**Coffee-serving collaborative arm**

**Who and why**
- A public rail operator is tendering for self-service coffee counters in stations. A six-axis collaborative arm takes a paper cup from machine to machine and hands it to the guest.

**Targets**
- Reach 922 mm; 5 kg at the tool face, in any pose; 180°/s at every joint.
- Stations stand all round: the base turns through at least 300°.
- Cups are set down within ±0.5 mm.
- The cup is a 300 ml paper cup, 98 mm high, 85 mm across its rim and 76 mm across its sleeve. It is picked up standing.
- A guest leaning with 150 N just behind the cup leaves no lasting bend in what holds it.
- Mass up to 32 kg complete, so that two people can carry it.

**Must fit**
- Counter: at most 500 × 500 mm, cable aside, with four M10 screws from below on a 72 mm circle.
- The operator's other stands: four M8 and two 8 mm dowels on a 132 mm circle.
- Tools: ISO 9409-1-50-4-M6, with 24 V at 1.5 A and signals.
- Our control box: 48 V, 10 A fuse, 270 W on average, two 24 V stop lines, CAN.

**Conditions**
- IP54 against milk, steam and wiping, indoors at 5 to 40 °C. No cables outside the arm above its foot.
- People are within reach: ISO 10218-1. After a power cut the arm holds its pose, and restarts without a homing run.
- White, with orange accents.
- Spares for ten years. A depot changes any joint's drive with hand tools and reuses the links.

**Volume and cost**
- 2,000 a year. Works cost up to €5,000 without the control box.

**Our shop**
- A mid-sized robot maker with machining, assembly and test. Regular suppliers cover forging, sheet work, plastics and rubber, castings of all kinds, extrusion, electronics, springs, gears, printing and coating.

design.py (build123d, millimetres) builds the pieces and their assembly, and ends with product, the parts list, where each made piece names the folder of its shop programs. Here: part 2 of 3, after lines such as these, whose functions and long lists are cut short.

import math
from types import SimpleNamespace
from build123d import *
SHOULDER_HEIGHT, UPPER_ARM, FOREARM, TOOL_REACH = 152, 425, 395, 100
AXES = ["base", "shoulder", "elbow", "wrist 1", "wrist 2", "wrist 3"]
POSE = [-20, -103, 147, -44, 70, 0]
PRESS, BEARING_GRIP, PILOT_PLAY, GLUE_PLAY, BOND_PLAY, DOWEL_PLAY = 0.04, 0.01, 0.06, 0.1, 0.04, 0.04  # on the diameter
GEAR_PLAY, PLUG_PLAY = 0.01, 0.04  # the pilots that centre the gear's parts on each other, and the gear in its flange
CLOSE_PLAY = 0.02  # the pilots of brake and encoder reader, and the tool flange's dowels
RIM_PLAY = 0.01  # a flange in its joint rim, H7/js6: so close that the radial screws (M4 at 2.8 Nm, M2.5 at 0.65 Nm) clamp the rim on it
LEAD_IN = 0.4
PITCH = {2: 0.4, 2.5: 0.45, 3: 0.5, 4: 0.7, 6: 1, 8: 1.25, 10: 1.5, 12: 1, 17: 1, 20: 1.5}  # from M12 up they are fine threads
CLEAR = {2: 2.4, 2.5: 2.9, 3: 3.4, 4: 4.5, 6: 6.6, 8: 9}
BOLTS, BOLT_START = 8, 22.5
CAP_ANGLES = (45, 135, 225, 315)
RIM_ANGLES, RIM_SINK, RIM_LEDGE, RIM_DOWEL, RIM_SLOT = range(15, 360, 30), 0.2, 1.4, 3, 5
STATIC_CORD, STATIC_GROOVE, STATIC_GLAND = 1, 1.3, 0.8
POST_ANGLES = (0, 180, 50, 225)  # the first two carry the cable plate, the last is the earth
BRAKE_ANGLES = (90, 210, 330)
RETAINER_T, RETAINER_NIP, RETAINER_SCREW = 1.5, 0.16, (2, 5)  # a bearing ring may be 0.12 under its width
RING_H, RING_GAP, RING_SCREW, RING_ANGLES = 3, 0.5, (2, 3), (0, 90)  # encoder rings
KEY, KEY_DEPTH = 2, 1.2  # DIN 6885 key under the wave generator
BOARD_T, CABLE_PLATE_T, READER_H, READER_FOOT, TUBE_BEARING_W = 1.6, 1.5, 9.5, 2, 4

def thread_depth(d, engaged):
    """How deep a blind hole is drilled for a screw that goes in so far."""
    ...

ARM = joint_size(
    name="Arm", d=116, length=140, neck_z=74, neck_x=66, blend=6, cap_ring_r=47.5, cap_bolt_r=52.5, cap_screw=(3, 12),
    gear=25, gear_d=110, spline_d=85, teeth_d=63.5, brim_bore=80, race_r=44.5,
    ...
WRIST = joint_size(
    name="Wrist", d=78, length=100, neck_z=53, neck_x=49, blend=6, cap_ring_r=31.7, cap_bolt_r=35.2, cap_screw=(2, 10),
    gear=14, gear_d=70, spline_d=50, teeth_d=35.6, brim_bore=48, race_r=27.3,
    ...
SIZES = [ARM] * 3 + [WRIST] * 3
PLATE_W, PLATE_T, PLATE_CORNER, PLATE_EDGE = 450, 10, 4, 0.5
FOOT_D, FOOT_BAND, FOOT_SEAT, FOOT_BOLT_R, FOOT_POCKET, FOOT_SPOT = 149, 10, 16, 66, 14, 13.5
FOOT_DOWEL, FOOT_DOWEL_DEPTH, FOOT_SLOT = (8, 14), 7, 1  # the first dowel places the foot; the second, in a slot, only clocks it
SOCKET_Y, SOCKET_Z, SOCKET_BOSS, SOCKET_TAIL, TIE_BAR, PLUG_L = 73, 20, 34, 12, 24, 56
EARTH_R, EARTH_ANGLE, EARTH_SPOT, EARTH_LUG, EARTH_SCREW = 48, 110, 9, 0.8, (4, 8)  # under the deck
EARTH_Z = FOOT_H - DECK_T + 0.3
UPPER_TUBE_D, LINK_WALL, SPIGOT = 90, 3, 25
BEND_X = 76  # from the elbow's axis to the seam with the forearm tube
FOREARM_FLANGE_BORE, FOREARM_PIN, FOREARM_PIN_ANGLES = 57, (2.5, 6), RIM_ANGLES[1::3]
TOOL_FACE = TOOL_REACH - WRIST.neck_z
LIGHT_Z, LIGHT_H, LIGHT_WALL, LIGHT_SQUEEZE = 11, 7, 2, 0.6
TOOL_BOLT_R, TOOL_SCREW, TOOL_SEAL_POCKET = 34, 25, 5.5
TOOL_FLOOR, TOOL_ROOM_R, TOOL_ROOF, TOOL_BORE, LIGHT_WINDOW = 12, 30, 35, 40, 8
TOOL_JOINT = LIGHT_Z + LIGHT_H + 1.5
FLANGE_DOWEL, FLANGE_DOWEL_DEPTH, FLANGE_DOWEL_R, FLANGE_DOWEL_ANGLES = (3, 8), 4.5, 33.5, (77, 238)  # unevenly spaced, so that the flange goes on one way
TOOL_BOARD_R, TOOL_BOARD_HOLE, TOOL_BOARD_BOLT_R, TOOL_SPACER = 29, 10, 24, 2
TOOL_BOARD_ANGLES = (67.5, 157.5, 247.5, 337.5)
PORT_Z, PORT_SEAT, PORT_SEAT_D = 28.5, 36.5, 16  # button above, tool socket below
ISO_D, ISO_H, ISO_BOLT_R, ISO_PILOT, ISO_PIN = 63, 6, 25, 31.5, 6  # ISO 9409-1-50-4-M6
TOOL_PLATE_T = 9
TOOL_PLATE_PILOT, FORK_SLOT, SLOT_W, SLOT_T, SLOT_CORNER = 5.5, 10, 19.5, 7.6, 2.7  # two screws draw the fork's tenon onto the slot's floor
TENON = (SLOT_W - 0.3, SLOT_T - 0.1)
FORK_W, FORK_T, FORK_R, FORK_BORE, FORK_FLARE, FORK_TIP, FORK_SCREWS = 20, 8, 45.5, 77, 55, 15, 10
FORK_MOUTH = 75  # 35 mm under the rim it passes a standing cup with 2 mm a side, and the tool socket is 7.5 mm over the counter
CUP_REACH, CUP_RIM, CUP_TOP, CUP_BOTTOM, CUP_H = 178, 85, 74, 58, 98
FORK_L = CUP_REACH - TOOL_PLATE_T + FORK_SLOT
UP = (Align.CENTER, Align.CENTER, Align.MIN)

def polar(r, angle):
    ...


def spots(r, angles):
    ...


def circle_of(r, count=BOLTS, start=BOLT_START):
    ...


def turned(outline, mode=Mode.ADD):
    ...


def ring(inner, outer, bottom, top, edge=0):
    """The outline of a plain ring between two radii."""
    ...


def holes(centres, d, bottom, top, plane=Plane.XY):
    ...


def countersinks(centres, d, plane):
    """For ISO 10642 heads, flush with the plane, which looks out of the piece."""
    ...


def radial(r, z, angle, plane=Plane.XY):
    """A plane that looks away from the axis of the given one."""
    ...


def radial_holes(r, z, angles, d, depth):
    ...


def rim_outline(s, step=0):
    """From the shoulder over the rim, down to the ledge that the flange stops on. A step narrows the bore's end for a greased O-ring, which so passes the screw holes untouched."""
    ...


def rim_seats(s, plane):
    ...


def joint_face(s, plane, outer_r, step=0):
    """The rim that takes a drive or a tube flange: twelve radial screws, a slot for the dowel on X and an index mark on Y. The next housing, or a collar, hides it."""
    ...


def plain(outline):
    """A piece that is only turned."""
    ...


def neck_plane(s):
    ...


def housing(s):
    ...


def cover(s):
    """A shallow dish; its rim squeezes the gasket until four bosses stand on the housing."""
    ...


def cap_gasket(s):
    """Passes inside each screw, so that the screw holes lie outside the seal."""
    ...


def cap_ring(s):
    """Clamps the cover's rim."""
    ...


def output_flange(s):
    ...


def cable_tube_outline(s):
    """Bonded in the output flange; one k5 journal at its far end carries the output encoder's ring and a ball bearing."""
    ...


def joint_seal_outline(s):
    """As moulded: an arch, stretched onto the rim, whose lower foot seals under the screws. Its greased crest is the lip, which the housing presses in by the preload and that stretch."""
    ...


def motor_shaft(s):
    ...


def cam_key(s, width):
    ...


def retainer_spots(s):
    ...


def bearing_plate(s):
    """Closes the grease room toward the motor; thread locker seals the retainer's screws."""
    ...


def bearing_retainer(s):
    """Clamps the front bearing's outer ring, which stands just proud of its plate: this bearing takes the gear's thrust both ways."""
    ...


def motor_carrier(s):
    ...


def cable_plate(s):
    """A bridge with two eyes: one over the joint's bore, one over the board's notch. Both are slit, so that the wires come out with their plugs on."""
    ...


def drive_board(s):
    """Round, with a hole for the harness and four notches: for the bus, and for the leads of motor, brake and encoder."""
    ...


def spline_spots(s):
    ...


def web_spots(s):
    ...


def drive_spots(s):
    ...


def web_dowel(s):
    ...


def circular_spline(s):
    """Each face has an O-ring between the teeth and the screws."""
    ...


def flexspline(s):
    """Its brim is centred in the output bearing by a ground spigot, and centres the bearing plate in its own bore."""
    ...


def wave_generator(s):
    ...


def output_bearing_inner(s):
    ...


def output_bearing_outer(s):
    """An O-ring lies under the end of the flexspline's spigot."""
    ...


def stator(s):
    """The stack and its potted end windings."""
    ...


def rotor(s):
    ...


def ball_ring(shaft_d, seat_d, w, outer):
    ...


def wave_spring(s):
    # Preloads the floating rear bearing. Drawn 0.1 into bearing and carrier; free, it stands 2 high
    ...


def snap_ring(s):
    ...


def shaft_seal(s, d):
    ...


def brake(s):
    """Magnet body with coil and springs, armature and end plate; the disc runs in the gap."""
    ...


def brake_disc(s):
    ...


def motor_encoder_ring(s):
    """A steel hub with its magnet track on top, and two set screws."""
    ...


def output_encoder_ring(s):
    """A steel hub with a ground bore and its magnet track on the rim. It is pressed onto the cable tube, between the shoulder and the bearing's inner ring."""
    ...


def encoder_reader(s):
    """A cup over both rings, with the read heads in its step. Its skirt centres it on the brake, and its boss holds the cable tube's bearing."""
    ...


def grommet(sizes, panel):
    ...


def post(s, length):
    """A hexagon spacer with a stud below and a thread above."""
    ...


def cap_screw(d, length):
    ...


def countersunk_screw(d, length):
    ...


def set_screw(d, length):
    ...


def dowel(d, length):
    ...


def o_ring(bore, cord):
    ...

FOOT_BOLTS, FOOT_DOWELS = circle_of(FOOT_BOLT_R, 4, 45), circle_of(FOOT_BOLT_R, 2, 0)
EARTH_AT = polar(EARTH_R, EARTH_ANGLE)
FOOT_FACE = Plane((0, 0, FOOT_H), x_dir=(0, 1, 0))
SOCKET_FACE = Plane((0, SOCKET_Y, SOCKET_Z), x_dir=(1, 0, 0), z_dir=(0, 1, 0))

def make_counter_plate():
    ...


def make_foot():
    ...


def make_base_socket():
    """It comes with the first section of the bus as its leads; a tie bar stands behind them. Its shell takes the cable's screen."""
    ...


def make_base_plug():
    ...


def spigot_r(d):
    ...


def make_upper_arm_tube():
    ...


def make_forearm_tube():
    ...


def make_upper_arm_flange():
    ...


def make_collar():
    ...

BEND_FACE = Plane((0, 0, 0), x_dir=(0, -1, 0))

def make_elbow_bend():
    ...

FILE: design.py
def forearm_flange_outline():
    """A sleeve that makes the first wrist housing one with the forearm: bonded and pinned in its rim, and bonded in the tube."""
    plug, spigot, bore, top = WRIST.plug_r - GLUE_PLAY / 2, spigot_r(WRIST.d), FOREARM_FLANGE_BORE / 2, WRIST.rim_h + SPIGOT
    shoulder, wall = WRIST.rim_h + 0.3, spigot - 2.5
    return [(bore, -WRIST.recess, 1), (plug, -WRIST.recess, LEAD_IN), (plug, shoulder), (spigot, shoulder), (spigot, top, 0.8), (wall, top, LEAD_IN), (wall, shoulder + 7), (bore, shoulder + 1)]


def make_forearm_flange():
    with BuildPart() as piece:
        turned(forearm_flange_outline())
        radial_holes(WRIST.plug_r, WRIST.rim_screw_z, FOREARM_PIN_ANGLES, FOREARM_PIN[0], FOREARM_PIN[1])
    return piece.part


# ---------------------------------------------------------------- tool end, fork and cup

TOOL_BASE_FACE = Plane((0, 0, 0), x_dir=(0, -1, 0), z_dir=(0, 0, -1))
BUTTON_FACE = Plane((PORT_SEAT, 0, PORT_Z), x_dir=(0, 0, 1), z_dir=(1, 0, 0))
TOOL_SOCKET_FACE = Plane((-PORT_SEAT, 0, PORT_Z), x_dir=(0, 0, 1), z_dir=(-1, 0, 0))
ISO_BOLTS, FLANGE_DOWELS = circle_of(ISO_BOLT_R, 4, 45), spots(FLANGE_DOWEL_R, FLANGE_DOWEL_ANGLES)
TOOL_SCREW_SEAT = TOOL_FACE - ISO_H - 3
PLATE_SCREW, PLATE_SCREW_SEAT = 10, TOOL_PLATE_T - 6
FORK_SCREW, FORK_SPOTS = 12, [(0, -FORK_SCREWS / 2), (0, FORK_SCREWS / 2)]
FORK_GRIP, FORK_TENON = FORK_SCREW - TOOL_PLATE_PILOT - TOOL_PLATE_T + FORK_SLOT, FORK_SLOT + 0.1


def tool_base_outline():
    spigot = WRIST.r - LIGHT_WALL - PILOT_PLAY / 2
    return [(TOOL_BORE / 2, WRIST.recess, LEAD_IN), *[(r, -z, *edge) for r, z, *edge in rim_outline(WRIST)[::-1]], (WRIST.r, 0, 0.3), (WRIST.r, LIGHT_Z), (spigot, LIGHT_Z),
            (spigot, TOOL_JOINT, LEAD_IN), (TOOL_ROOM_R, TOOL_JOINT), (TOOL_ROOM_R, TOOL_FLOOR), (TOOL_BORE / 2, TOOL_FLOOR, LEAD_IN)]


def make_tool_base():
    with BuildPart() as piece:
        turned(tool_base_outline())
        with Locations((0, 0, TOOL_FLOOR)), PolarLocations(TOOL_BOLT_R, BOLTS):  # a window for each lamp
            Box(12, LIGHT_WINDOW, LIGHT_H + 2, align=UP, mode=Mode.SUBTRACT)
        joint_face(WRIST, TOOL_BASE_FACE, WRIST.r)
        holes(circle_of(TOOL_BOLT_R), 3, TOOL_SCREW_SEAT - thread_depth(3, TOOL_SCREW), TOOL_JOINT)
        holes(FLANGE_DOWELS, FLANGE_DOWEL[0], TOOL_JOINT - FLANGE_DOWEL_DEPTH - 1, TOOL_JOINT)
        holes(spots(TOOL_BOARD_BOLT_R, TOOL_BOARD_ANGLES), 2.5, WRIST.recess, TOOL_FLOOR)
    return piece.part


def light_ring_outline():
    """Clear silicone; squeezed between tool base and tool flange, it is their seal."""
    bore, bottom, top = WRIST.r - LIGHT_WALL, LIGHT_Z - LIGHT_SQUEEZE, LIGHT_Z + LIGHT_H + LIGHT_SQUEEZE
    return [(bore + 0.1, bottom), (WRIST.r - 0.1, bottom), (WRIST.r - 0.2, top), (bore, top)]


def make_light_ring():
    return plain(light_ring_outline())


def tool_flange_outline():
    rim, shoulder = LIGHT_Z + LIGHT_H, TOOL_FACE - ISO_H
    return [(0, TOOL_ROOF), (TOOL_ROOM_R, TOOL_ROOF), (TOOL_ROOM_R, TOOL_JOINT), (WRIST.r - LIGHT_WALL, TOOL_JOINT), (WRIST.r - LIGHT_WALL, rim, 0.3), (WRIST.r, rim), (WRIST.r, shoulder, 1),
            (ISO_D / 2, shoulder), (ISO_D / 2, TOOL_FACE, LEAD_IN), (ISO_PILOT / 2, TOOL_FACE, LEAD_IN), (ISO_PILOT / 2, shoulder), (0, shoulder)]


def make_tool_flange():
    """Its face is ISO 9409-1-50-4-M6."""
    with BuildPart() as piece:
        turned(tool_flange_outline())
        holes(circle_of(TOOL_BOLT_R), CLEAR[3], TOOL_JOINT, TOOL_FACE)
        holes(circle_of(TOOL_BOLT_R), TOOL_SEAL_POCKET, TOOL_JOINT, TOOL_JOINT + STATIC_GLAND)
        holes(FLANGE_DOWELS, FLANGE_DOWEL[0] + CLOSE_PLAY, TOOL_JOINT, TOOL_JOINT + FLANGE_DOWEL_DEPTH + 1)
        holes(circle_of(TOOL_BOLT_R), 6, TOOL_SCREW_SEAT, TOOL_FACE)
        holes(ISO_BOLTS, 6, TOOL_FACE - thread_depth(6, PLATE_SCREW - PLATE_SCREW_SEAT), TOOL_FACE)
        holes([(ISO_BOLT_R, 0)], ISO_PIN, TOOL_FACE - 7, TOOL_FACE)
        for face in (BUTTON_FACE, TOOL_SOCKET_FACE):
            holes([(0, 0)], 12, -10, 0, face)
            holes([(0, 0)], PORT_SEAT_D, 0, 5, face)
    return piece.part


def make_tool_board():
    with BuildPart() as piece:
        with BuildSketch():
            Circle(TOOL_BOARD_R)
            Circle(TOOL_BOARD_HOLE / 2, mode=Mode.SUBTRACT)
            with Locations(*spots(TOOL_BOARD_BOLT_R, TOOL_BOARD_ANGLES)):
                Circle(1.35, mode=Mode.SUBTRACT)
        extrude(amount=BOARD_T)
    return piece.part


def make_teach_button():
    return plain([(0, -10), (6, -10, 0.5), (6, 0), (7.5, 0), (7.5, 2, 0.6), (5.2, 2), (5.2, 1.5), (5, 1.5), (5, 2.6, 0.4), (0, 2.6)])


def make_tool_socket():
    with BuildPart() as piece:
        turned([(0, -10), (6, -10, 0.5), (6, 0), (7.5, 0), (7.5, 3, 0.4), (6, 3), (6, 12, 0.5), (4.2, 12), (4.2, 4), (0, 4)])
        with Locations((0, 0, 4), *[(x, y, 4) for x, y in circle_of(2.75, 7, 0)]):
            Cylinder(0.4, 6, align=UP)
    return piece.part


def tool_plate_outline():
    pilot = (ISO_PILOT - PILOT_PLAY) / 2
    return [(0, -TOOL_PLATE_PILOT), (pilot, -TOOL_PLATE_PILOT, LEAD_IN), (pilot, 0), (ISO_D / 2, 0, LEAD_IN), (ISO_D / 2, TOOL_PLATE_T, LEAD_IN), (0, TOOL_PLATE_T)]


def make_tool_plate():
    """Mates with ISO 9409-1-50-4-M6."""
    with BuildPart() as piece:
        turned(tool_plate_outline())
        holes(ISO_BOLTS, CLEAR[6], 0, TOOL_PLATE_T)
        holes(ISO_BOLTS, 11, PLATE_SCREW_SEAT, TOOL_PLATE_T)
        holes([(ISO_BOLT_R, 0)], ISO_PIN + DOWEL_PLAY, 0, 5.5)
        with BuildSketch(Plane.XY.offset(TOOL_PLATE_T)):
            RectangleRounded(SLOT_T, SLOT_W, SLOT_CORNER)
        extrude(amount=-FORK_SLOT, mode=Mode.SUBTRACT)
        holes(FORK_SPOTS, CLEAR[4], -TOOL_PLATE_PILOT, TOOL_PLATE_T)
        countersinks(FORK_SPOTS, 4, Plane((0, 0, -TOOL_PLATE_PILOT), x_dir=(1, 0, 0), z_dir=(0, 0, -1)))
    return piece.part


def fork_blank():
    """Lies flat, with the cup's middle at the origin and the stem along Y; the cup hangs in it by its rim."""
    with BuildSketch() as flat:
        Circle(FORK_R)
        Rectangle(FORK_W, FORK_L, align=(Align.CENTER, Align.MIN))
        fillet([v for v in flat.vertices() if FORK_R / 2 < v.Y < FORK_R], FORK_FLARE)
        Circle(FORK_BORE / 2, mode=Mode.SUBTRACT)
        Rectangle(FORK_MOUTH, FORK_R, align=(Align.CENTER, Align.MAX), mode=Mode.SUBTRACT)
        with Locations((0, -FORK_TIP)):
            Rectangle(3 * FORK_R, FORK_R, align=(Align.CENTER, Align.MAX), mode=Mode.SUBTRACT)
        fillet(flat.vertices().group_by(Axis.Y)[0], 2)
    return flat.sketch


def make_cup_fork():
    with BuildPart() as piece:
        extrude(fork_blank(), amount=FORK_T)
        with BuildSketch(Plane.XZ.offset(-FORK_L)):
            with Locations((0, FORK_T / 2)):
                Rectangle(2 * FORK_W, 2 * FORK_T)
                RectangleRounded(*TENON, SLOT_CORNER, mode=Mode.SUBTRACT)
        extrude(amount=FORK_TENON, mode=Mode.SUBTRACT)
        holes([(y, FORK_T / 2) for _, y in FORK_SPOTS], 4, 0, thread_depth(4, FORK_GRIP), Plane.XZ.offset(-FORK_L))
    return piece.part


def cup_wall(z):
    """The cup's outer radius at z; the underside of its rim is at 0."""
    return CUP_TOP / 2 + z * (CUP_TOP - CUP_BOTTOM) / 2 / (CUP_H - 3)


def make_paper_cup():
    foot = 3 - CUP_H
    return plain([(0, foot + 5), (cup_wall(foot + 5) - 0.8, foot + 5), (cup_wall(foot) - 0.8, foot), (cup_wall(foot), foot), (cup_wall(0), 0), (CUP_RIM / 2, 0, 0.9),
                  (CUP_RIM / 2, 3, 0.9), (cup_wall(3) - 0.5, 3, 0.9), (cup_wall(foot + 5.5) - 0.5, foot + 5.5), (0, foot + 5.5)])


def make_cup_sleeve():
    foot = 12 - CUP_H
    return plain([(cup_wall(foot) + 0.02, foot), (cup_wall(foot) + 2, foot), (cup_wall(-1) + 1.1, -1), (cup_wall(-1) + 0.02, -1)])


def make_coffee():
    foot = 8.5 - CUP_H
    return plain([(0, foot), (cup_wall(foot) - 0.55, foot), (cup_wall(1) - 0.55, 1), (0, 1)])


# ---------------------------------------------------------------- the made pieces of both joint sizes


def make_arm_housing():
    return housing(ARM)


def make_wrist_housing():
    return housing(WRIST)


def make_arm_cover():
    return cover(ARM)


def make_wrist_cover():
    return cover(WRIST)


def make_arm_cap_ring():
    return cap_ring(ARM)


def make_wrist_cap_ring():
    return cap_ring(WRIST)


def make_arm_cap_gasket():
    return cap_gasket(ARM)


def make_wrist_cap_gasket():
    return cap_gasket(WRIST)


def make_arm_joint_seal():
    return plain(joint_seal_outline(ARM))


def make_wrist_joint_seal():
    return plain(joint_seal_outline(WRIST))


def make_arm_output_flange():
    return output_flange(ARM)


def make_wrist_output_flange():
    return output_flange(WRIST)


def make_arm_cable_tube():
    return plain(cable_tube_outline(ARM))


def make_wrist_cable_tube():
    return plain(cable_tube_outline(WRIST))


def make_arm_motor_shaft():
    return motor_shaft(ARM)


def make_wrist_motor_shaft():
    return motor_shaft(WRIST)


def make_arm_bearing_plate():
    return bearing_plate(ARM)


def make_wrist_bearing_plate():
    return bearing_plate(WRIST)


def make_arm_bearing_retainer():
    return bearing_retainer(ARM)


def make_wrist_bearing_retainer():
    return bearing_retainer(WRIST)


def make_arm_motor_carrier():
    return motor_carrier(ARM)


def make_wrist_motor_carrier():
    return motor_carrier(WRIST)


def make_arm_cable_plate():
    return cable_plate(ARM)


def make_wrist_cable_plate():
    return cable_plate(WRIST)


def make_arm_drive_board():
    return drive_board(ARM)


def make_wrist_drive_board():
    return drive_board(WRIST)


# ---------------------------------------------------------------- where the joints stand

Z = Vector(0, 0, 1)
SIDE = Vector(*polar(1, POSE[0]), 0)  # along axes 2, 3 and 4
AHEAD = SIDE.cross(Z)


def swung(way, axis, angle):
    return way.rotate(Axis((0, 0, 0), axis), angle)


def frame(origin, z_dir, x_dir):
    return Plane(origin, x_dir=x_dir, z_dir=z_dir).location


def point(where, x=0, y=0, z=0):
    return [round(v, 3) for v in (where * Pos(x, y, z)).position]


def way(where, x=0, y=0, z=1):
    return [round(v, 6) for v in (where * Pos(x, y, z)).position - where.position]


UPPER_WAY, FORE_WAY = swung(AHEAD, SIDE, POSE[1]), swung(AHEAD, SIDE, POSE[1] + POSE[2])
WRIST_WAY = swung(-Z, SIDE, sum(POSE[1:4]))
TOOL_WAY = swung(SIDE, WRIST_WAY, POSE[4])
SHOULDER = Z * (PLATE_T + SHOULDER_HEIGHT)
ELBOW = SHOULDER + UPPER_WAY * UPPER_ARM
WRIST_1 = ELBOW + FORE_WAY * FOREARM
WRIST_2 = WRIST_1 + SIDE * (WRIST.neck_z + WRIST.neck_x)
WRIST_3 = WRIST_2 + WRIST_WAY * (WRIST.neck_z + WRIST.neck_x)
AXIS_WAYS = [Z, SIDE, SIDE, SIDE, WRIST_WAY, TOOL_WAY]

JOINTS = [
    frame(SHOULDER - Z * ARM.neck_z, Z, SIDE),
    frame(SHOULDER + SIDE * ARM.neck_x, SIDE, UPPER_WAY),
    frame(ELBOW + SIDE * ARM.neck_x, SIDE, -UPPER_WAY),
    frame(WRIST_1 + SIDE * WRIST.neck_z, -SIDE, -FORE_WAY),
    frame(WRIST_2 + WRIST_WAY * WRIST.neck_z, -WRIST_WAY, -SIDE),
    frame(WRIST_3 + TOOL_WAY * WRIST.neck_z, -TOOL_WAY, -WRIST_WAY),
]
NECKS = [joint * neck_plane(s).location for joint, s in zip(JOINTS, SIZES)]
FOOT = Pos(0, 0, PLATE_T)
BEND = frame(ELBOW + SIDE * ARM.neck_x, SIDE, FORE_WAY)
TOOL = frame(WRIST_3 + TOOL_WAY * WRIST.neck_z, TOOL_WAY, swung(-WRIST_WAY, TOOL_WAY, POSE[5]))
CUP = TOOL * frame((FORK_T / 2, 0, TOOL_FACE + CUP_REACH), (1, 0, 0), (0, -1, 0))
BASE_SOCKET = FOOT * SOCKET_FACE.offset(-0.5).location
OUTPUTS = [FOOT * FOOT_FACE.location, NECKS[0], BEND * BEND_FACE.location, NECKS[4], NECKS[5], TOOL * TOOL_BASE_FACE.location]  # the rim that each drive is screwed into

LINKS = ["foot", "shoulder link", "upper arm", "forearm", "wrist 1 link", "wrist 2 link", "tool end"]
HOUSED_IN = [LINKS[k] for k in (1, 2, 2, 3, 4, 5)]
BUILT_ON = [LINKS[k] for k in (0, 1, 3, 4, 5, 6)]

# ---------------------------------------------------------------- the list of pieces

WHITE, ALLOY, CASTING, DIE_CASTING = "white paint", "aluminium 6061-T6", "aluminium A356", "aluminium A380"
pieces, shapes, places, eyes, bodies, joins = {}, {}, {}, {}, {link: [] for link in LINKS}, []


def made(name, make, material, finish):
    pieces[name], shapes[name] = {"folder": name.lower().replace(" ", "_"), "material": material, "finish": finish}, make


def bought(name, make, sold_as, **more):
    pieces[name], shapes[name] = {"bought": sold_as, **more}, make


def screws(name, d, length, **more):
    bought(name, lambda: cap_screw(d, length), f"ISO4762 M{d}x{length}", **more)


def sunk_screws(name, d, length, **more):
    bought(name, lambda: countersunk_screw(d, length), f"ISO10642 M{d}x{length}", **more)


def dowels(name, d, length):
    bought(name, lambda: dowel(d, length), f"ISO2338 {d}x{length}")


def thread(male, d, start, end, at=(0, 0)):
    return {"male": male, "d": d, "pitch": PITCH[d], "from": [*at, start], "to": [*at, end]}


def radial_thread(d, outer, inner, z, angle):
    return {"male": False, "d": d, "pitch": PITCH[d], "from": [*polar(outer, angle), z], "to": [*polar(inner, angle), z]}


def list_joint(s):
    n, g, steel = s.name, s.grams, {"material": "steel", "finish": "steel"}
    gears = "strain wave reducer set, high-torque hat type, size {}, ratio 100, {} Nm nominal, {} Nm lasting, {} Nm peak".format(s.gear, *s.gear_torques)
    rollers = f"crossed roller bearing for strain wave size {s.gear}, {s.gear_d} x {s.roller_w + 2}, sealed"
    motor = f"frameless servo motor {s.stator_d} x {s.stator_h}, {s.motor}"
    holding = f"spring-applied brake {s.brake_d} x {s.brake_h}, {s.brake}"
    encoder = f"dual absolute magnetic encoder, 19 bit, bore {s.journal_d}, SPI, 3.3 V"
    rubber, springy = {"material": "rubber NBR", "finish": "black rubber"}, {"material": "spring steel", "finish": "blackened steel", "flexible": True}
    bought(f"{n} circular spline", lambda: circular_spline(s), gears, grams=g["spline"], **steel)
    bought(f"{n} flexspline", lambda: flexspline(s), gears, grams=g["flexspline"], **steel)
    bought(f"{n} wave generator", lambda: wave_generator(s), gears, grams=g["cam"], **steel)
    bought(f"{n} cam key", lambda: cam_key(s, KEY + PRESS / 2), f"parallel key {KEY}x{KEY}x{s.key_l}", **steel)
    bought(f"{n} output bearing inner", lambda: output_bearing_inner(s), rollers, grams=g["inner"], **steel,
           threads=[thread(False, s.bolt, s.spline_top, s.spline_thread_top, at) for at in spline_spots(s)])
    bought(f"{n} output bearing outer", lambda: output_bearing_outer(s), rollers, grams=g["outer"], **steel,
           threads=[thread(False, d, s.brim_z, s.spline_top + 1, at) for d, centres in ((s.bolt, web_spots(s)), (s.drive_screw[0], drive_spots(s))) for at in centres])
    bought(f"{n} stator", lambda: stator(s), motor, grams=g["stator"], material="steel", finish="copper")
    bought(f"{n} rotor", lambda: rotor(s), motor, grams=g["rotor"], material="steel", finish="blackened steel")
    for name, number, sizes in (("motor", s.bearing, (s.shaft_d, s.bearing_d, s.bearing_w)), ("tube", s.tube_bearing, (s.journal_d, s.tube_bearing_d, TUBE_BEARING_W))):
        for side in ("inner", "outer"):
            bought(f"{n} {name} bearing {side}", lambda sizes=sizes, side=side: ball_ring(*sizes, side == "outer"), "ball bearing {}-ZZ {}x{}x{}".format(number, *sizes), **steel)
    for name, bore in (("spline", s.spline_seal), ("brim", s.brim_seal), ("plate", s.stator_d)):
        bought(f"{n} {name} O-ring", lambda bore=bore: o_ring(bore, STATIC_CORD), f"ORING {bore}x{STATIC_CORD}", **rubber)
    bought(f"{n} wave washer", lambda: wave_spring(s), f"wave washer for bearing {s.bearing}, {s.waves} waves, free height 2, {s.preload} N at 1", **springy)
    bought(f"{n} snap ring", lambda: snap_ring(s), f"snap ring for shafts SW{s.shaft_d}, {s.snap_ring[0]} thick", **springy)
    bought(f"{n} brake", lambda: brake(s), holding, grams=g["brake"], material="steel", finish="zinc steel")
    bought(f"{n} brake disc", lambda: brake_disc(s), holding, grams=g["disc"], material="steel", finish="blackened steel")
    bought(f"{n} encoder reader", lambda: encoder_reader(s), encoder, grams=g["reader"], material="aluminium", finish="black paint")
    bought(f"{n} motor encoder ring", lambda: motor_encoder_ring(s), encoder, grams=g["ring"], material="steel", finish="blackened steel",
           threads=[radial_thread(RING_SCREW[0], s.motor_ring_r, s.ring_seat_d / 2, s.motor_ring_z + RING_H / 2, angle) for angle in RING_ANGLES])
    bought(f"{n} output encoder ring", lambda: output_encoder_ring(s), encoder, grams=g["ring"] / 2, material="steel", finish="blackened steel")
    for name, d in (("inner shaft seal", s.cam_d), ("outer shaft seal", s.shaft_d)):
        bought(f"{n} {name}", lambda d=d: shaft_seal(s, d), f"radial shaft seal {d}x{d + 2 * s.seal_wall:g}x{s.seal_w}", **rubber)
    bought(f"{n} grommet", lambda: grommet(s.grommet, CABLE_PLATE_T), f"split cable grommet {s.grommet[0]} for a {s.grommet[1]} hole", **rubber)
    for name, length in (("board post", s.board_z - s.brake_z), ("plate post", s.upper_post)):
        bought(f"{n} {name}", lambda length=length: post(s, length), f"hexagon standoff M{s.post}x{length:g}, male-female", material="brass", finish="brass",
               threads=[thread(True, s.post, 0, -2 * s.post), thread(False, s.post, length, length - 2 * s.post)])
    sunk_screws(f"{n} face screw", *s.face_screw)
    screws(f"{n} drive screw", *s.drive_screw)
    screws(f"{n} spline screw", s.bolt, s.spline_screw)
    screws(f"{n} housing screw", s.bolt, s.web_screw)
    screws(f"{n} brake screw", *s.brake_screw)
    screws(f"{n} board screw", s.post, round(2 * s.post))
    sunk_screws(f"{n} cap screw", *s.cap_screw, finish="steel")
    dowels(f"{n} face dowel", RIM_DOWEL, s.dowels[0])
    dowels(f"{n} carrier dowel", s.bolt, s.dowels[1])


made("Counter plate", make_counter_plate, ALLOY, WHITE)
made("Foot", make_foot, CASTING, WHITE)
made("Arm housing", make_arm_housing, DIE_CASTING, WHITE)
made("Wrist housing", make_wrist_housing, DIE_CASTING, WHITE)
made("Arm cover", make_arm_cover, "PC-ABS", "white plastic")
made("Wrist cover", make_wrist_cover, "PC-ABS", "white plastic")
made("Arm cap ring", make_arm_cap_ring, "PC-ABS", "#f04a1e plastic")
made("Wrist cap ring", make_wrist_cap_ring, "PC-ABS", "#f04a1e plastic")
made("Arm cap gasket", make_arm_cap_gasket, "foam", "black rubber")
made("Wrist cap gasket", make_wrist_cap_gasket, "foam", "black rubber")
made("Arm output flange", make_arm_output_flange, "steel C45", "nickel-plated steel")
made("Wrist output flange", make_wrist_output_flange, "steel C45", "nickel-plated steel")
made("Arm joint seal", make_arm_joint_seal, "rubber NBR", "black rubber")
made("Wrist joint seal", make_wrist_joint_seal, "rubber NBR", "black rubber")
made("Arm cable tube", make_arm_cable_tube, ALLOY, "aluminium")
made("Wrist cable tube", make_wrist_cable_tube, ALLOY, "aluminium")
made("Arm motor shaft", make_arm_motor_shaft, "steel C45", "nickel-plated steel")
made("Wrist motor shaft", make_wrist_motor_shaft, "steel C45", "nickel-plated steel")
made("Arm bearing plate", make_arm_bearing_plate, ALLOY, "aluminium")
made("Wrist bearing plate", make_wrist_bearing_plate, ALLOY, "aluminium")
made("Arm bearing retainer", make_arm_bearing_retainer, "stainless steel 304", "steel")
made("Wrist bearing retainer", make_wrist_bearing_retainer, "stainless steel 304", "steel")
made("Arm motor carrier", make_arm_motor_carrier, ALLOY, "aluminium")
made("Wrist motor carrier", make_wrist_motor_carrier, ALLOY, "aluminium")
made("Arm cable plate", make_arm_cable_plate, "aluminium 5052-H32", "aluminium")
made("Wrist cable plate", make_wrist_cable_plate, "aluminium 5052-H32", "aluminium")
made("Arm drive board", make_arm_drive_board, "FR4", "green plastic")
made("Wrist drive board", make_wrist_drive_board, "FR4", "green plastic")
made("Upper arm tube", make_upper_arm_tube, ALLOY, WHITE)
made("Upper arm flange", make_upper_arm_flange, ALLOY, "aluminium")
made("Collar", make_collar, "silicone", "white plastic")
made("Elbow bend", make_elbow_bend, CASTING, WHITE)
made("Forearm tube", make_forearm_tube, ALLOY, WHITE)
made("Forearm flange", make_forearm_flange, ALLOY, "aluminium")
made("Tool base", make_tool_base, ALLOY, WHITE)
made("Light ring", make_light_ring, "silicone", "clear")
made("Tool board", make_tool_board, "FR4", "green plastic")
made("Tool flange", make_tool_flange, ALLOY, WHITE)
made("Tool plate", make_tool_plate, ALLOY, WHITE)
made("Cup fork", make_cup_fork, ALLOY, WHITE)
list_joint(ARM)
list_joint(WRIST)

sunk_screws("Retainer screw", *RETAINER_SCREW)
bought("Encoder set screw", lambda: set_screw(*RING_SCREW), "ISO4026 M{}x{}".format(*RING_SCREW))
bought("Arm pilot seal", lambda: o_ring(2 * (ARM.seal_bore_r - STATIC_CORD), STATIC_CORD), f"ORING {2 * (ARM.seal_bore_r - STATIC_CORD):g}x{STATIC_CORD}")
bought("Elbow grommet", lambda: grommet((WRIST.grommet[0], *ARM.grommet[1:]), CABLE_PLATE_T), f"split cable grommet {WRIST.grommet[0]} for a {ARM.grommet[1]} hole", material="rubber NBR", finish="black rubber")
screws("Foot screw", 8, 25, finish="steel")
screws("Earth screw", *EARTH_SCREW, finish="zinc steel")
dowels("Foot dowel", *FOOT_DOWEL)
bought("Base socket", make_base_socket, "panel socket M17 6-pole + PE, screened, 60 V 14 A, M20x1.5, with leads and tie bar", material="brass", finish="chrome", grams=35, threads=[thread(True, 20, 0, -SOCKET_TAIL), thread(True, 17, 3, 14)])
bought("Base plug", make_base_plug, "cable plug M17 6-pole + PE, screened, overmoulded, 60 V 14 A", material="brass", finish="black plastic", grams=45, threads=[thread(False, 17, 4, 14)])
dowels("Forearm pin", *FOREARM_PIN)
bought("Tool board spacer", lambda: plain(ring(1.35, 2.5, 0, TOOL_SPACER)), f"spacer 2.7x5x{TOOL_SPACER}", material="brass", finish="brass")
screws("Tool board screw", 2.5, 8)
bought("Tool grommet", lambda: grommet((WRIST.grommet[0], TOOL_BOARD_HOLE, TOOL_BOARD_HOLE + 2), BOARD_T), f"split cable grommet {WRIST.grommet[0]} for a {TOOL_BOARD_HOLE} hole", material="rubber NBR", finish="black rubber")
bought("Tool screw seal", lambda: o_ring(3, STATIC_CORD), f"ORING 3x{STATIC_CORD}")
dowels("Tool flange dowel", *FLANGE_DOWEL)
screws("Tool flange screw", 3, TOOL_SCREW, finish="blackened steel")
bought("Teach button", make_teach_button, "push button 12 mm, flush, IP65, 24 V 0.1 A, with leads", material="stainless steel 304", finish="steel", grams=6, threads=[thread(True, 12, 0, -10)])
bought("Tool socket", make_tool_socket, "panel connector M12 8-pole, 30 V 2 A, with leads", material="brass", finish="chrome", grams=14, threads=[thread(True, 12, 0, -10)])
dowels("Tool dowel", ISO_PIN, 10)
screws("Tool plate screw", 6, PLATE_SCREW, finish="steel")
sunk_screws("Fork screw", 4, FORK_SCREW)
bought("Paper cup", make_paper_cup, "double-wall paper cup 300 ml", material="card", finish="white paint", grams=9, prop=True)
bought("Cup sleeve", make_cup_sleeve, "double-wall paper cup 300 ml", material="card", finish="#c39a66 paint", grams=5, prop=True)
bought("Coffee", make_coffee, "milk coffee 300 ml", material="water", finish="#f3dfcf paint", grams=280, prop=True)

# ---------------------------------------------------------------- copies, joins and order


def place(name, body, *wheres):
    """Books copies of a piece on a body, and gives their names."""
    booked = places.setdefault(name, [])
    names = [f"{name}-{len(booked) + k + 1}" for k in range(len(wheres))]
    booked += wheres
    bodies.setdefault(body, []).extend(names)
    return names


def pattern(where, centres, z):
    return [where * Pos(x, y, z) for x, y in centres]


def put(names, where=None, travel=40):
    """A step of the order, along the frame's Z; a negative travel comes from the other side."""
    return {"put": names, "from": way(where, z=math.copysign(1, travel)), "travel": abs(travel)} if where else {"put": names}


def join(first, second, how):
    joins.append([first[0], second[0], how])


def rim_dowel(s, body, face, flange):
    where = radial(s.gear_r - RIM_SINK - s.dowels[0], s.rim_dowel_z, 0, Plane(face)).location
    pin = place(f"{s.name} face dowel", body, where)
    join(pin, flange, "press")
    return put(pin, where, 15)


def rim_screws(s, body, face):
    return [put(place(f"{s.name} face screw", body, seat.location), seat.location, 20) for seat in rim_seats(s, Plane(face))]


def build_joint(k, neighbour):
    """Three lists of steps for joint k: its drive is built and run in on the bench, screwed into its neighbour's rim, and fixed in its housing. All screws get thread locker."""
    s, at, out, name = SIZES[k], JOINTS[k], OUTPUTS[k], AXES[k]
    far = s.length + 20

    def fixed(piece, *wheres):
        return place(f"{s.name} {piece}", HOUSED_IN[k], *(wheres or [at]))

    def output(piece, *wheres):
        return place(f"{s.name} {piece}", BUILT_ON[k], *(wheres or [out]))

    def running(piece, *wheres):
        return place(f"{s.name} {piece}", f"{name} rotor", *(wheres or [at]))

    def gland(where, z):
        return where * Pos(0, 0, z + STATIC_GLAND / 2)

    flange, tube, seam_seal = output("output flange"), output("cable tube"), output("joint seal")
    inner_seal, outer_seal = output("inner shaft seal", out * Pos(0, 0, s.spline_z - s.seal_w)), fixed("outer shaft seal", at * Pos(0, 0, s.nose_z))
    shaft, magnets, key, cam = (running(piece) for piece in ("motor shaft", "rotor", "cam key", "wave generator"))
    front, rear = (running("motor bearing inner", at * Pos(0, 0, z)) + fixed("motor bearing outer", at * Pos(0, 0, z)) for z in (s.front_bearing_z, s.rear_bearing_z))
    carrier, winding, plate, output_ring = fixed("motor carrier"), fixed("stator"), fixed("bearing plate"), output("output encoder ring")
    steady = output("tube bearing inner", out * Pos(0, 0, s.roof_z)) + fixed("tube bearing outer", at * Pos(0, 0, s.roof_z))
    set_screws = [radial((s.ring_seat_d - PILOT_PLAY) / 2 + RING_SCREW[1], s.motor_ring_z + RING_H / 2, angle, Plane(at)).location for angle in RING_ANGLES]
    carrier_dowel, bridge_at = fixed("carrier dowel", at * Pos(*web_dowel(s), s.web_top - 1 - s.dowels[1])), at * Pos(0, 0, s.cable_plate_z)
    eyes[k] = place("Elbow grommet" if name == "elbow" else f"{s.name} grommet", HOUSED_IN[k], bridge_at) + fixed("grommet", bridge_at * Pos(s.eye_r, 0))
    for pair in ((inner_seal, flange), (seam_seal, neighbour), (outer_seal, plate), (key, shaft), (front, shaft), (rear, shaft), (plate, carrier), (carrier_dowel, carrier), (output_ring, tube), (steady, tube)):
        join(*pair, "press")
    for pair in ((magnets, shaft), (cam, shaft), (winding, carrier), (tube, flange)):
        join(*pair, "glue")
    posts = spots(s.post_r, POST_ANGLES)
    return [
        {"group": f"{name} plate", "steps": [put(plate), put(front, at, 20), put(fixed("bearing retainer", at * Pos(0, 0, s.plate_top)), at, 20),
                                             put(place("Retainer screw", HOUSED_IN[k], *pattern(at, retainer_spots(s), s.plate_top + RETAINER_T)), at, 20)]},
        {"group": f"{name} shaft", "steps": [put(shaft), put(magnets, at, far), put(rear, at, far), put([f"@{name} plate"], at, -far), put(running("snap ring"), at, -far), put(outer_seal, at, -far)]},
        {"group": f"{name} motor", "steps": [put(carrier), put(carrier_dowel, at, -30), put(winding, at, -far), put(fixed("wave washer"), at, -far), put([f"@{name} shaft"], at, -far),
                                             put(fixed("plate O-ring", gland(at, s.carrier_z)), at, -far), put(key, at * Rot(0, 90, 0), 5), put(cam, at, -30), put(fixed("brake") + running("brake disc"), at)]},
        {"group": f"{name} drive", "steps": [
            put(flange), rim_dowel(s, BUILT_ON[k], out, flange), put(tube, out), put(inner_seal, out, far),
            put(output("spline O-ring", gland(out, s.spline_z)), at, far), put(output("circular spline"), at, far), put(output("spline O-ring", gland(out, s.spline_top - STATIC_GLAND)), at, far),
            put(output("output bearing inner") + fixed("output bearing outer"), at, far),
            put(output("spline screw", *[seat * Rot(180, 0, 0) for seat in pattern(out, spline_spots(s), s.spline_screw_z)]), at, -40),
            put(fixed("brim O-ring", gland(at, s.spigot_z - STATIC_GLAND)), at, far), put(fixed("flexspline"), at, far), put([f"@{name} motor"], at, far),
            put(fixed("drive screw", *pattern(at, drive_spots(s), s.drive_screw_z)), at, far),
            put(running("motor encoder ring"), at), *[put(place("Encoder set screw", f"{name} rotor", seat), seat, 10) for seat in set_screws],
            put(output_ring, at), put(steady, at), put(fixed("encoder reader"), at),
            put(fixed("brake screw", *pattern(at, spots(s.brake_bolt_r, BRAKE_ANGLES), s.reader_z + READER_FOOT)), at),
            put(fixed("board post", *[at * Rot(0, 0, a) * Pos(s.post_r, 0, s.brake_z) for a in POST_ANGLES]), at)]},
        {"group": f"{name} bridge", "steps": [put(fixed("cable plate", bridge_at)), put(eyes[k], at)]},
    ], [
        put([f"@{name} drive"], out), *rim_screws(s, BUILT_ON[k], out), put(seam_seal, out, far),
    ], [
        put(fixed("housing screw", *pattern(at, web_spots(s), s.web_top)), at, far),
        put(fixed("drive board", at * Pos(0, 0, s.board_z)), at), put(fixed("board screw", *pattern(at, posts[2:], s.board_top)), at), put(fixed("plate post", *pattern(at, posts[:2], s.board_top)), at),
        put([f"@{name} bridge"], at), put(fixed("board screw", *pattern(at, posts[:2], s.cable_plate_z + CABLE_PLATE_T)), at),
    ]


def close_joint(k):
    s, at, body = SIZES[k], JOINTS[k], HOUSED_IN[k]
    return [put(place(f"{s.name} cap gasket", body, at * Pos(0, 0, s.gasket_z)), at, 20), put(place(f"{s.name} cover", body, at * Rot(0, 0, s.gate_angle)), at, 20),
            put(place(f"{s.name} cap ring", body, at), at, 20), put(place(f"{s.name} cap screw", body, *pattern(at, spots(s.cap_bolt_r, CAP_ANGLES), s.length)), at, 20)]


def build_arm():
    """The order of the whole arm: six drives and two links are finished aside, and the arm grows from the foot to the tool."""
    foot, bend, tool_base = place("Foot", "foot", FOOT), place("Elbow bend", "forearm", BEND), place("Tool base", "tool end", TOOL)
    housings = [place(f"{s.name} housing", body, at) for s, body, at in zip(SIZES, HOUSED_IN, JOINTS)]
    bench, mount, fix = zip(*[build_joint(k, neighbour) for k, neighbour in enumerate([foot, housings[0], bend, housings[4], housings[5], tool_base])])

    def housing_over(k):
        return [*mount[k], put(housings[k], JOINTS[k], SIZES[k].length), *fix[k]]

    def drive_into(k, neighbour):
        return [{"group": f"{AXES[k]} unit", "steps": [put(neighbour), *mount[k]]}, put([f"@{AXES[k]} unit"], JOINTS[k], -SIZES[k].length), *fix[k]]

    def tube_end(k, flange):
        return [put(flange, NECKS[k], -40), rim_dowel(ARM, "upper arm", NECKS[k], flange), put(place("Arm pilot seal", "upper arm", NECKS[k] * Pos(0, 0, ARM.pilot_seal_z)), NECKS[k], -20)]

    def forearm_pin(angle):
        where = radial(WRIST.gear_r - FOREARM_PIN[1], WRIST.rim_screw_z, angle, Plane(NECKS[3])).location
        pin = place("Forearm pin", "forearm", where)
        join(pin, fore_flange, "press")
        return put(pin, where, 15)

    counter, foot_dowels = place("Counter plate", "foot", Pos()), place("Foot dowel", "foot", *pattern(FOOT, FOOT_DOWELS, FOOT_DOWEL_DEPTH - 1 - FOOT_DOWEL[1]))
    socket, plug = place("Base socket", "foot", BASE_SOCKET), place("Base plug", "foot", BASE_SOCKET)
    upper_tube, flanges = place("Upper arm tube", "upper arm", NECKS[1] * Pos(0, 0, ARM.rim_h)), place("Upper arm flange", "upper arm", NECKS[1], NECKS[2])
    collars = place("Collar", "upper arm", NECKS[1], NECKS[2])
    fore_flange, fore_tube = place("Forearm flange", "forearm", NECKS[3]), place("Forearm tube", "forearm", NECKS[3])
    face = TOOL * Pos(0, 0, TOOL_FACE)
    tool_flange, tool_dowel = place("Tool flange", "tool end", TOOL), place("Tool dowel", "tool end", face * Pos(ISO_BOLT_R, 0, -6))
    flange_dowels = place("Tool flange dowel", "tool end", *pattern(TOOL, FLANGE_DOWELS, TOOL_JOINT - FLANGE_DOWEL_DEPTH))
    button, tool_socket = TOOL * BUTTON_FACE.location, TOOL * TOOL_SOCKET_FACE.location
    fork, cup, coffee = place("Cup fork", "tool end", CUP * Pos(0, 0, -FORK_T)), place("Paper cup", "tool end", CUP), place("Coffee", "tool end", CUP)
    tool_board, board_spots = TOOL * Pos(0, 0, TOOL_FLOOR + TOOL_SPACER), spots(TOOL_BOARD_BOLT_R, TOOL_BOARD_ANGLES)
    for k in range(2):
        join(foot_dowels[k:], counter, "press")
        join(flange_dowels[k:], tool_base, "press")
        join(flanges[k:], upper_tube, "glue")  # bonded in a jig that sets both ends square by the dowel holes
        join(collars[k:], upper_tube, "press")  # stretched on
    join(fore_flange, fore_tube, "glue")
    join(fore_flange, housings[3], "glue")
    join(bend, fore_tube, "glue")  # bonded empty, in a jig that holds the bend's rim and the housing's bore parallel
    join(tool_dowel, tool_flange, "press")
    join(cup, fork, "rests")
    join(coffee, cup, "rests")
    return [
        *[group for groups in bench for group in groups],
        {"group": "foot", "steps": [put(foot), put(socket, BASE_SOCKET), put(place("Earth screw", "foot", FOOT * Pos(*EARTH_AT, EARTH_Z - EARTH_LUG) * Rot(180, 0, 0)), FOOT, -80)]},
        {"group": "upper arm tube", "steps": [put(upper_tube), *tube_end(1, flanges[:1]), *tube_end(2, flanges[1:])]},
        {"group": "forearm link", "steps": [put(housings[3]), put(fore_flange, NECKS[3]), *map(forearm_pin, FOREARM_PIN_ANGLES), put(fore_tube, NECKS[3]), put(bend, NECKS[3])]},
        {"group": "tool base", "steps": [put(tool_base), put(flange_dowels, TOOL)]},
        {"group": "tool board", "steps": [put(place("Tool board", "tool end", tool_board)), put(place("Tool grommet", "tool end", tool_board), TOOL)]},
        {"group": "tool flange", "steps": [put(tool_flange), put(place("Teach button", "tool end", button), button), put(place("Tool socket", "tool end", tool_socket), tool_socket)]},
        {"group": "fork", "steps": [
            put(place("Tool plate", "tool end", face)), put(fork, TOOL),
            put(place("Fork screw", "tool end", *[face * Pos(0, y, -TOOL_PLATE_PILOT) * Rot(180, 0, 0) for y in (-FORK_SCREWS / 2, FORK_SCREWS / 2)]), TOOL, -30)]},
        put(counter), put(foot_dowels, FOOT), put(["@foot"], FOOT), put(place("Foot screw", "foot", *pattern(FOOT, FOOT_BOLTS, FOOT_SEAT)), FOOT, 100),
        *housing_over(0), *housing_over(1),
        put(["@upper arm tube"], NECKS[1]), *rim_screws(ARM, "upper arm", NECKS[1]), put(housings[2], NECKS[1]), *rim_screws(ARM, "upper arm", NECKS[2]),
        {"put": collars, "in_place": "opened"},  # closed rings: stretched over the flanges, they wait halfway up the tube, and are now pushed over the screws
        *drive_into(2, ["@forearm link"]), *drive_into(3, housings[4]), *drive_into(4, housings[5]), *drive_into(5, ["@tool base"]),
        put(place("Tool board spacer", "tool end", *pattern(TOOL, board_spots, TOOL_FLOOR)), TOOL), put(["@tool board"], TOOL),
        put(place("Tool board screw", "tool end", *pattern(TOOL, board_spots, TOOL_FLOOR + TOOL_SPACER + BOARD_T)), TOOL), put(place("Light ring", "tool end", TOOL), TOOL),
        put(place("Tool screw seal", "tool end", *pattern(TOOL, circle_of(TOOL_BOLT_R), TOOL_JOINT + STATIC_GLAND / 2)), TOOL),
        put(["@tool flange"], TOOL), put(place("Tool flange screw", "tool end", *pattern(TOOL, circle_of(TOOL_BOLT_R), TOOL_SCREW_SEAT)), TOOL),
        *[step for k in range(6) for step in close_joint(k)], put(plug, BASE_SOCKET),
        put(tool_dowel, TOOL), put(["@fork"], TOOL), put(place("Tool plate screw", "tool end", *pattern(face, ISO_BOLTS, PLATE_SCREW_SEAT)), TOOL),
        put(cup + place("Cup sleeve", "tool end", CUP), CUP, 110), put(coffee, CUP, 110),
    ]


def copies(name):
    shape = shapes[name]()
    return [where * shape for where in places[name]]


def own(k, piece):
    """The copy of a piece that joint k has."""
    return f"{SIZES[k].name} {piece}-{k % 3 + 1}"


def serve(base=0, shoulder=0, elbow=0, turn=0, tilt=0, seconds=1):
    return {"move": dict(zip(AXES, (base, shoulder, elbow, -shoulder - elbow, turn, tilt))), "seconds": seconds}


# ---------------------------------------------------------------- wiring
# Rails: 48 V from the control box under the counter (6 A on average; the controller keeps peaks to 13 A), 12 V and 3.3 V made on each drive board, 24 V 1.5 A and 3.3 V on the tool board.
# Fuses: 10 A slow in the box, 6 A on the elbow's board for the thinner wires of the wrists, 1.5 A on the tool board; 1 A in the box on each stop line.
# Drivers: one three-phase board in each joint, which also reads both encoders and its own temperature. Braking energy goes back to the box's chopper, which holds the rail under 52 V.
#   The clamp diodes stand off 54 V and cut a surge at 87 V; what hangs on the rail is rated 100 V, and the tool board switches itself off above 57 V.
#   If a fuse parts a joint from the chopper, it shorts its motor and sets its brake at 58 V.
# Stop: two relays in the box open HOLD and STO, both 24 V, and leave the 48 V on its chopper.
#   HOLD runs through both relays and is the brakes' only feed (released in turn, then held at 40%), so that neither a turning motor nor a program can keep them open.
#   The brakes close within 30 ms, and the motors hold the arm meanwhile. After 0.25 s each line alone takes the torque off, by a path of its own:
#   STO cuts the gate driver's supply, and HOLD the pulses to it.
# Cables: power, earth, both stop lines and a twisted CAN pair run from board to board through the hollow joints; each board earths its joint through a post.
#   They are loose, fine-stranded wires, and the grommets are closed on them with the joint at mid-range.

POWER_NETS, LINE_NETS = ["+48V", "GND", "PE"], ["HOLD", "STO", "CANH", "CANL"]
CAN_NETS = LINE_NETS[2:]
TOOL_BUS_NETS = POWER_NETS + CAN_NETS
BRAKE_NETS = ["COIL", "BRAKE"]
ENCODER_NETS = ["+3V3", "GND", "CS", "SCK", "MISO", "MOSI"]
TOOL_NETS = ["AI", "AO", "DI1", "DI2", "TOOL24", "DO1", "DO2", "GND"]
COLOURS = dict(zip(POWER_NETS + LINE_NETS, ("red", "black", "green-yellow", "orange", "violet", "white", "blue")))
BOX_FUSE, WRIST_FUSE, LINE_VOLTS, HOLD_AMPS = 10, 6, 24, 0.5
CAN_PAIR, CAN_PAIR_D = "2x0.08 twisted pair PTFE robot cable", 1.4  # two thin-walled cores without a jacket, one turn in 15 mm
BUS_WIRES = [("AWG16", BOX_FUSE)] * 3 + [("AWG20", 5.4), ("AWG20", 3.9), ("AWG20", 2.4), ("AWG22", 0.9)]  # a wrist takes 1.5 A at rated torque and full speed
LEADS = {"Arm": dict(motor=75, brake=50, encoder=55, J1=37, J6=34, J2=38, J7=30, J8=37, wire="AWG16 PTFE flex", amps=14, brake_amps=0.42),
         "Wrist": dict(motor=60, brake=45, encoder=45, J1=21, J6=24.5, J2=34, J7=22.5, wire="AWG22 PTFE", amps=2.5, brake_amps=0.21)}  # free lengths
ARCHES = {"Arm": dict(J1=(-3, -7), J6=(9, 4), J2=(40, -8), J7=(41, 6), J8=(-6, -6)),
          "Wrist": dict(J1=(-2, -4), J6=(-5, -5), J2=(25, -9), J7=(24, 5))}  # where each tail passes under the cover
BUS_LENGTHS = [210, 200, 120, 565, 144, 144, 118]
PATCH_DEPTH, PATCH_SPAN, PATCH_TO_ELBOW = 85, 128, 120  # two patches of aluminium tape hold the bus in the upper arm
TOOL_LEADS, EARTH_LEAD = dict(bus=30, socket=58, button=60), 70
ARM_CABLE_D, ARM_CABLE_L, ARM_CABLE_BOW, ARM_CABLE_END = 9, 182, [48, 198, 30], [103, 256, 4]  # it goes on to the control box


def lead(on, where, at, out, row):
    return {"on": on, "by": "lead", "at": point(where, *at), "out": way(where, *out), "row": way(where, *row)}


def unit_leads(name, after, unit, plug, length, through, wires):
    """The leads that a bought unit comes with, crimped into one housing."""
    return {"name": name, "after": after, "ends": {"unit": unit, "board": plug}, "runs": [["unit", length, *through, "board"]],
            "wires": [[net, f"unit.{pin}", f"board.{pin}", wire, amps] for pin, (net, wire, amps) in enumerate(wires, 1)]}


def joint_leads(k):
    """Motor, brake and encoder reach the top of the board through its notches. The motor gets its plug on the bench, once its leads are through the carrier."""
    s, at, board = SIZES[k], JOINTS[k], own(k, "drive board")
    cut, notch_r, (motor, holding, encoder) = LEADS[s.name], s.board_r - 0.5, s.notches

    def side(piece, r, angle, z):
        return lead(own(k, piece), at, (*polar(r, angle), z), (*polar(1, angle), 0), (*polar(1, angle + 90), 0))

    def notch(angle):
        return [point(at, *polar(notch_r, angle), z) for z in (s.board_z, s.board_top + 4)]

    return [
        unit_leads(f"{AXES[k]} motor leads", board, lead(own(k, "stator"), at, (0, s.lead_r, s.stator_top), (0, 0, 1), (1, 0, 0)), {"board": board, "ref": "J3", "fitted_in_place": True, "keyed": "its leads reach no other socket"}, cut["motor"],
                   [point(at, 0, s.lead_r, s.brake_z + 3), *notch(motor)], [(net, f"{cut['wire']} {colour}", cut["amps"]) for net, colour in zip("UVW", ("yellow", "red", "blue"))]),
        unit_leads(f"{AXES[k]} brake leads", board, side("brake", s.brake_d / 2, holding, s.brake_z + 5), {"board": board, "ref": "J4"}, cut["brake"], notch(holding),
                   [(net, f"AWG26 PTFE {colour}", cut["brake_amps"]) for net, colour in zip(BRAKE_NETS, ("red", "black"))]),
        unit_leads(f"{AXES[k]} encoder leads", board, side("encoder reader", s.reader_r, encoder, s.reader_z + 5.5), {"board": board, "ref": "J5"}, cut["encoder"], notch(encoder),
                   [(net, f"AWG28 PTFE {colour}", 0.05) for net, colour in zip(ENCODER_NETS, ("red", "black", "white", "yellow", "green", "blue"))]),
    ]


def last_screw(k):
    return f"{SIZES[k].name} board screw-{4 * (k % 3 + 1)}"


def bus_end(k, eye, power, lines):
    """Where a section of the bus ends in joint k: its grommet, and from there a tail to each of two plugs, with their nets."""
    s, at = SIZES[k], JOINTS[k]
    hold = {"by": eyes[k][eye], "at": point(at, eye * s.eye_r, 0, s.cable_plate_z + CABLE_PLATE_T / 2), "along": way(at), "after": last_screw(k)}
    return hold, [({"board": own(k, "drive board"), "ref": ref, "after": last_screw(k), "keyed": "like sockets are in parallel, pin for pin"}, nets,
                   [LEADS[s.name][ref], point(at, *ARCHES[s.name][ref], s.cover_z - 1)]) for ref, nets in ((power, POWER_NETS), (lines, LINE_NETS))]


def bore_end(k):
    return bus_end(k, 0, "J8" if AXES[k] == "elbow" else "J1", "J6")


def neck_end(k):
    return bus_end(k, 1, "J2", "J7")


def bus_amps(net, power):
    return {"+48V": power, "GND": power, "PE": 0, "HOLD": HOLD_AMPS}.get(net, 0.05)


def bus_section(n, name, after, first, second, through, feed="+48V", **holds):
    """A finished harness with all its plugs on; it is laid while its link is still open."""
    gauge, amps = BUS_WIRES[n]
    ends, runs, pins = {}, [["hold a", BUS_LENGTHS[n], *through, "hold b"]], {net: [] for net in COLOURS}
    for side, (hold, plugs) in zip("ab", (first, second)):
        holds[f"hold {side}"] = hold
        for k, (plug, nets, tail) in enumerate(plugs, 1):
            ends[f"{side}{k}"] = plug
            runs.append([f"{side}{k}", *tail, f"hold {side}"])
            for pin, net in enumerate(nets, 1):
                pins[net].append(f"{side}{k}.{pin}")
    start, end = (pin.split(".")[0] for pin in pins["CANH"])
    return {"name": f"bus {name}", "after": after, "ends": ends, "holds": holds, "runs": runs,
            "wires": [[feed if net == "+48V" else net, *pair, f"{gauge if net in POWER_NETS else 'AWG26'} PTFE flex {COLOURS[net]}", bus_amps(net, amps)]
                      for net, pair in pins.items() if len(pair) == 2 and net not in CAN_NETS],
            "cables": [{"kind": CAN_PAIR, "d": CAN_PAIR_D, "from": start, "to": end,
                        "cores": [[net, *[pin.split(".")[1] for pin in pins[net]], COLOURS[net], bus_amps(net, amps)] for net in CAN_NETS]}]}


def harnesses():
    def up_bore(k):
        return [point(JOINTS[k], z=z) for z in (SIZES[k].hub_z, SIZES[k].tube_top)]

    def neck(k, z=0):
        return point(NECKS[k], z=z)

    def patch(k):
        return {"by": "tape", "on": "Upper arm tube-1", "at": point(NECKS[k], LINK_WALL + 2.5 - UPPER_TUBE_D / 2, 0, PATCH_DEPTH), "along": way(NECKS[k])}

    pins = {str(pin): point(BASE_SOCKET, *spot, -SOCKET_TAIL) for pin, spot in enumerate(circle_of(3, len(COLOURS), 0), 1)}
    inlet = ({"tie": "Base socket-1", "at": point(BASE_SOCKET, 0, -0.6, 3 - SOCKET_TAIL - TIE_BAR), "along": way(BASE_SOCKET)},
             [({"on": "Base socket-1", "by": "lead", "at": point(BASE_SOCKET, z=-SOCKET_TAIL), "out": way(BASE_SOCKET, z=-1), "pins": pins}, COLOURS, [TIE_BAR - 3])])
    first = bus_section(0, "to base", "Earth screw-1", inlet, bore_end(0), [point(FOOT, 0, 15, SOCKET_Z + 12), *up_bore(0)])
    first["ends"]["earth"] = {"on": "Earth screw-1", "by": "ring M4", "at": point(FOOT, *EARTH_AT, EARTH_Z), "out": [*polar(-1, EARTH_ANGLE), 0], "row": [0, 0, -1]}
    first["runs"].append(["hold a", EARTH_LEAD, point(FOOT, -10, 20, SOCKET_Z + 22), "earth"])
    first["wires"].append(["PE", "a1.3", "earth.1", "AWG18 PTFE flex green-yellow"])
    outlet = ({"by": "Tool grommet-1", "at": point(TOOL, z=TOOL_FLOOR + TOOL_SPACER + BOARD_T / 2), "along": way(TOOL)},
              [({"board": "Tool board-1", "ref": "J1"}, TOOL_BUS_NETS, [TOOL_LEADS["bus"], point(TOOL, 5, 0, TOOL_ROOF - 3)])])
    return [
        *[leads for k in range(6) for leads in joint_leads(k)],
        first,
        bus_section(1, "to shoulder", last_screw(0), neck_end(0), bore_end(1), up_bore(1)),
        bus_section(2, "to elbow", "@upper arm tube", neck_end(1), neck_end(2), ["low", PATCH_SPAN, "high", PATCH_TO_ELBOW], low=patch(1), high=patch(2)),
        bus_section(3, "to wrist 1", "Elbow bend-1", bore_end(2), neck_end(3), [*up_bore(2)[::-1], point(BEND, 20, 0, 20 - ARM.neck_x), point(BEND, BEND_X, 0, -ARM.neck_x), neck(3, SPIGOT)], "WRIST48>+48V"),
        bus_section(4, "to wrist 2", last_screw(3), bore_end(3), neck_end(4), up_bore(3)[::-1]),
        bus_section(5, "to wrist 3", last_screw(4), bore_end(4), neck_end(5), up_bore(4)[::-1]),
        bus_section(6, "to tool", "Tool board screw-4", bore_end(5), outlet, up_bore(5)[::-1], "+48V>IN48"),
        unit_leads("tool socket leads", "Light ring-1", lead("Tool socket-1", TOOL, (10 - PORT_SEAT, 0, PORT_Z), (1, 0, 0), (0, 1, 0)), {"board": "Tool board-1", "ref": "J2"}, TOOL_LEADS["socket"], [],
                   [(net, f"AWG26 PTFE {colour}", 1.5 if net in ("TOOL24", "GND") else 0.3) for net, colour in zip(TOOL_NETS, ("white", "brown", "green", "yellow", "grey", "pink", "blue", "red"))]),
        unit_leads("teach button leads", "Light ring-1", lead("Teach button-1", TOOL, (PORT_SEAT - 10, 0, PORT_Z), (-1, 0, 0), (0, 1, 0)), {"board": "Tool board-1", "ref": "J3"}, TOOL_LEADS["button"], [],
                   [("TEACH", "AWG28 PTFE white", 0.01), ("GND", "AWG28 PTFE black", 0.01)]),
        {"name": "arm cable",
         "ends": {"arm": {"on": "Base socket-1", "drawn": "Base plug-1", "by": "M17 7", "at": point(BASE_SOCKET, z=PLUG_L), "out": way(BASE_SOCKET)},
                  "box": {"by": "open", "at": ARM_CABLE_END, "out": [-0.55, -0.5, 0.65]}},
         "runs": [["arm", ARM_CABLE_L, ARM_CABLE_BOW, "box"]],
         "cables": [{"kind": "7x0.25 screened black hybrid robot cable, CANH and CANL a twisted pair in a screen of its own", "d": ARM_CABLE_D, "from": "arm", "to": "box",  # both screens end on the plug's shell
                     "cores": [[net, str(pin), str(pin), colour + " 1.5 mm2" * (net in POWER_NETS), bus_amps(net, BOX_FUSE)] for pin, (net, colour) in enumerate(COLOURS.items(), 1)]}]},
    ]


def tolerances():
    """The fits that are held closer than usual: the joint rims on their flanges, and the seats that centre a motor on its gear."""
    def bands(*fits, face=Plane.XY):
        return {"features": [{"at": point(face.location, 0, r, z), "size": size} for r, z, size in fits]}

    rims = {"Foot": (ARM, FOOT_FACE), "Elbow bend": (ARM, BEND_FACE), "Tool base": (WRIST, TOOL_BASE_FACE)}
    close = {"Upper arm flange": bands((ARM.plug_r - RIM_PLAY / 2, ARM.rim_screw_z, "js6"))}
    for s in (ARM, WRIST):
        rims[f"{s.name} housing"] = (s, neck_plane(s))
        close[f"{s.name} output flange"] = bands((s.plug_r - RIM_PLAY / 2, s.rim_screw_z, "js6"))
        close[f"{s.name} bearing plate"] = bands((s.plate_r + PRESS / 2, s.plate_top - 1, "js6"), ((s.brim_bore - GEAR_PLAY) / 2, s.carrier_z - 0.5, "js6"))
        close[f"{s.name} motor carrier"] = bands((s.plate_r, s.plate_top - 1, "H6"))
    return close | {name: bands((s.plug_r, s.rim_screw_z, "H7"), face=face) for name, (s, face) in rims.items()}


if __name__ == "__main__":
    order = build_arm()
    assembly = Compound(children=[
        *copies("Counter plate"),  # Counter plate
        *copies("Foot"),  # Foot
        *copies("Arm housing"),  # Arm housing
        *copies("Wrist housing"),  # Wrist housing
        *copies("Arm cover"),  # Arm cover
        *copies("Wrist cover"),  # Wrist cover
        *copies("Arm cap ring"),  # Arm cap ring
        *copies("Wrist cap ring"),  # Wrist cap ring
        *copies("Arm cap gasket"),  # Arm cap gasket
        *copies("Wrist cap gasket"),  # Wrist cap gasket
        *copies("Arm output flange"),  # Arm output flange
        *copies("Wrist output flange"),  # Wrist output flange
        *copies("Arm joint seal"),  # Arm joint seal
        *copies("Wrist joint seal"),  # Wrist joint seal
        *copies("Arm cable tube"),  # Arm cable tube
        *copies("Wrist cable tube"),  # Wrist cable tube
        *copies("Arm motor shaft"),  # Arm motor shaft
        *copies("Wrist motor shaft"),  # Wrist motor shaft
        *copies("Arm bearing plate"),  # Arm bearing plate
        *copies("Wrist bearing plate"),  # Wrist bearing plate
        *copies("Arm bearing retainer"),  # Arm bearing retainer
        *copies("Wrist bearing retainer"),  # Wrist bearing retainer
        *copies("Arm motor carrier"),  # Arm motor carrier
        *copies("Wrist motor carrier"),  # Wrist motor carrier
        *copies("Arm cable plate"),  # Arm cable plate
        *copies("Wrist cable plate"),  # Wrist cable plate
        *copies("Arm drive board"),  # Arm drive board
        *copies("Wrist drive board"),  # Wrist drive board
        *copies("Upper arm tube"),  # Upper arm tube
        *copies("Upper arm flange"),  # Upper arm flange
        *copies("Collar"),  # Collar
        *copies("Elbow bend"),  # Elbow bend
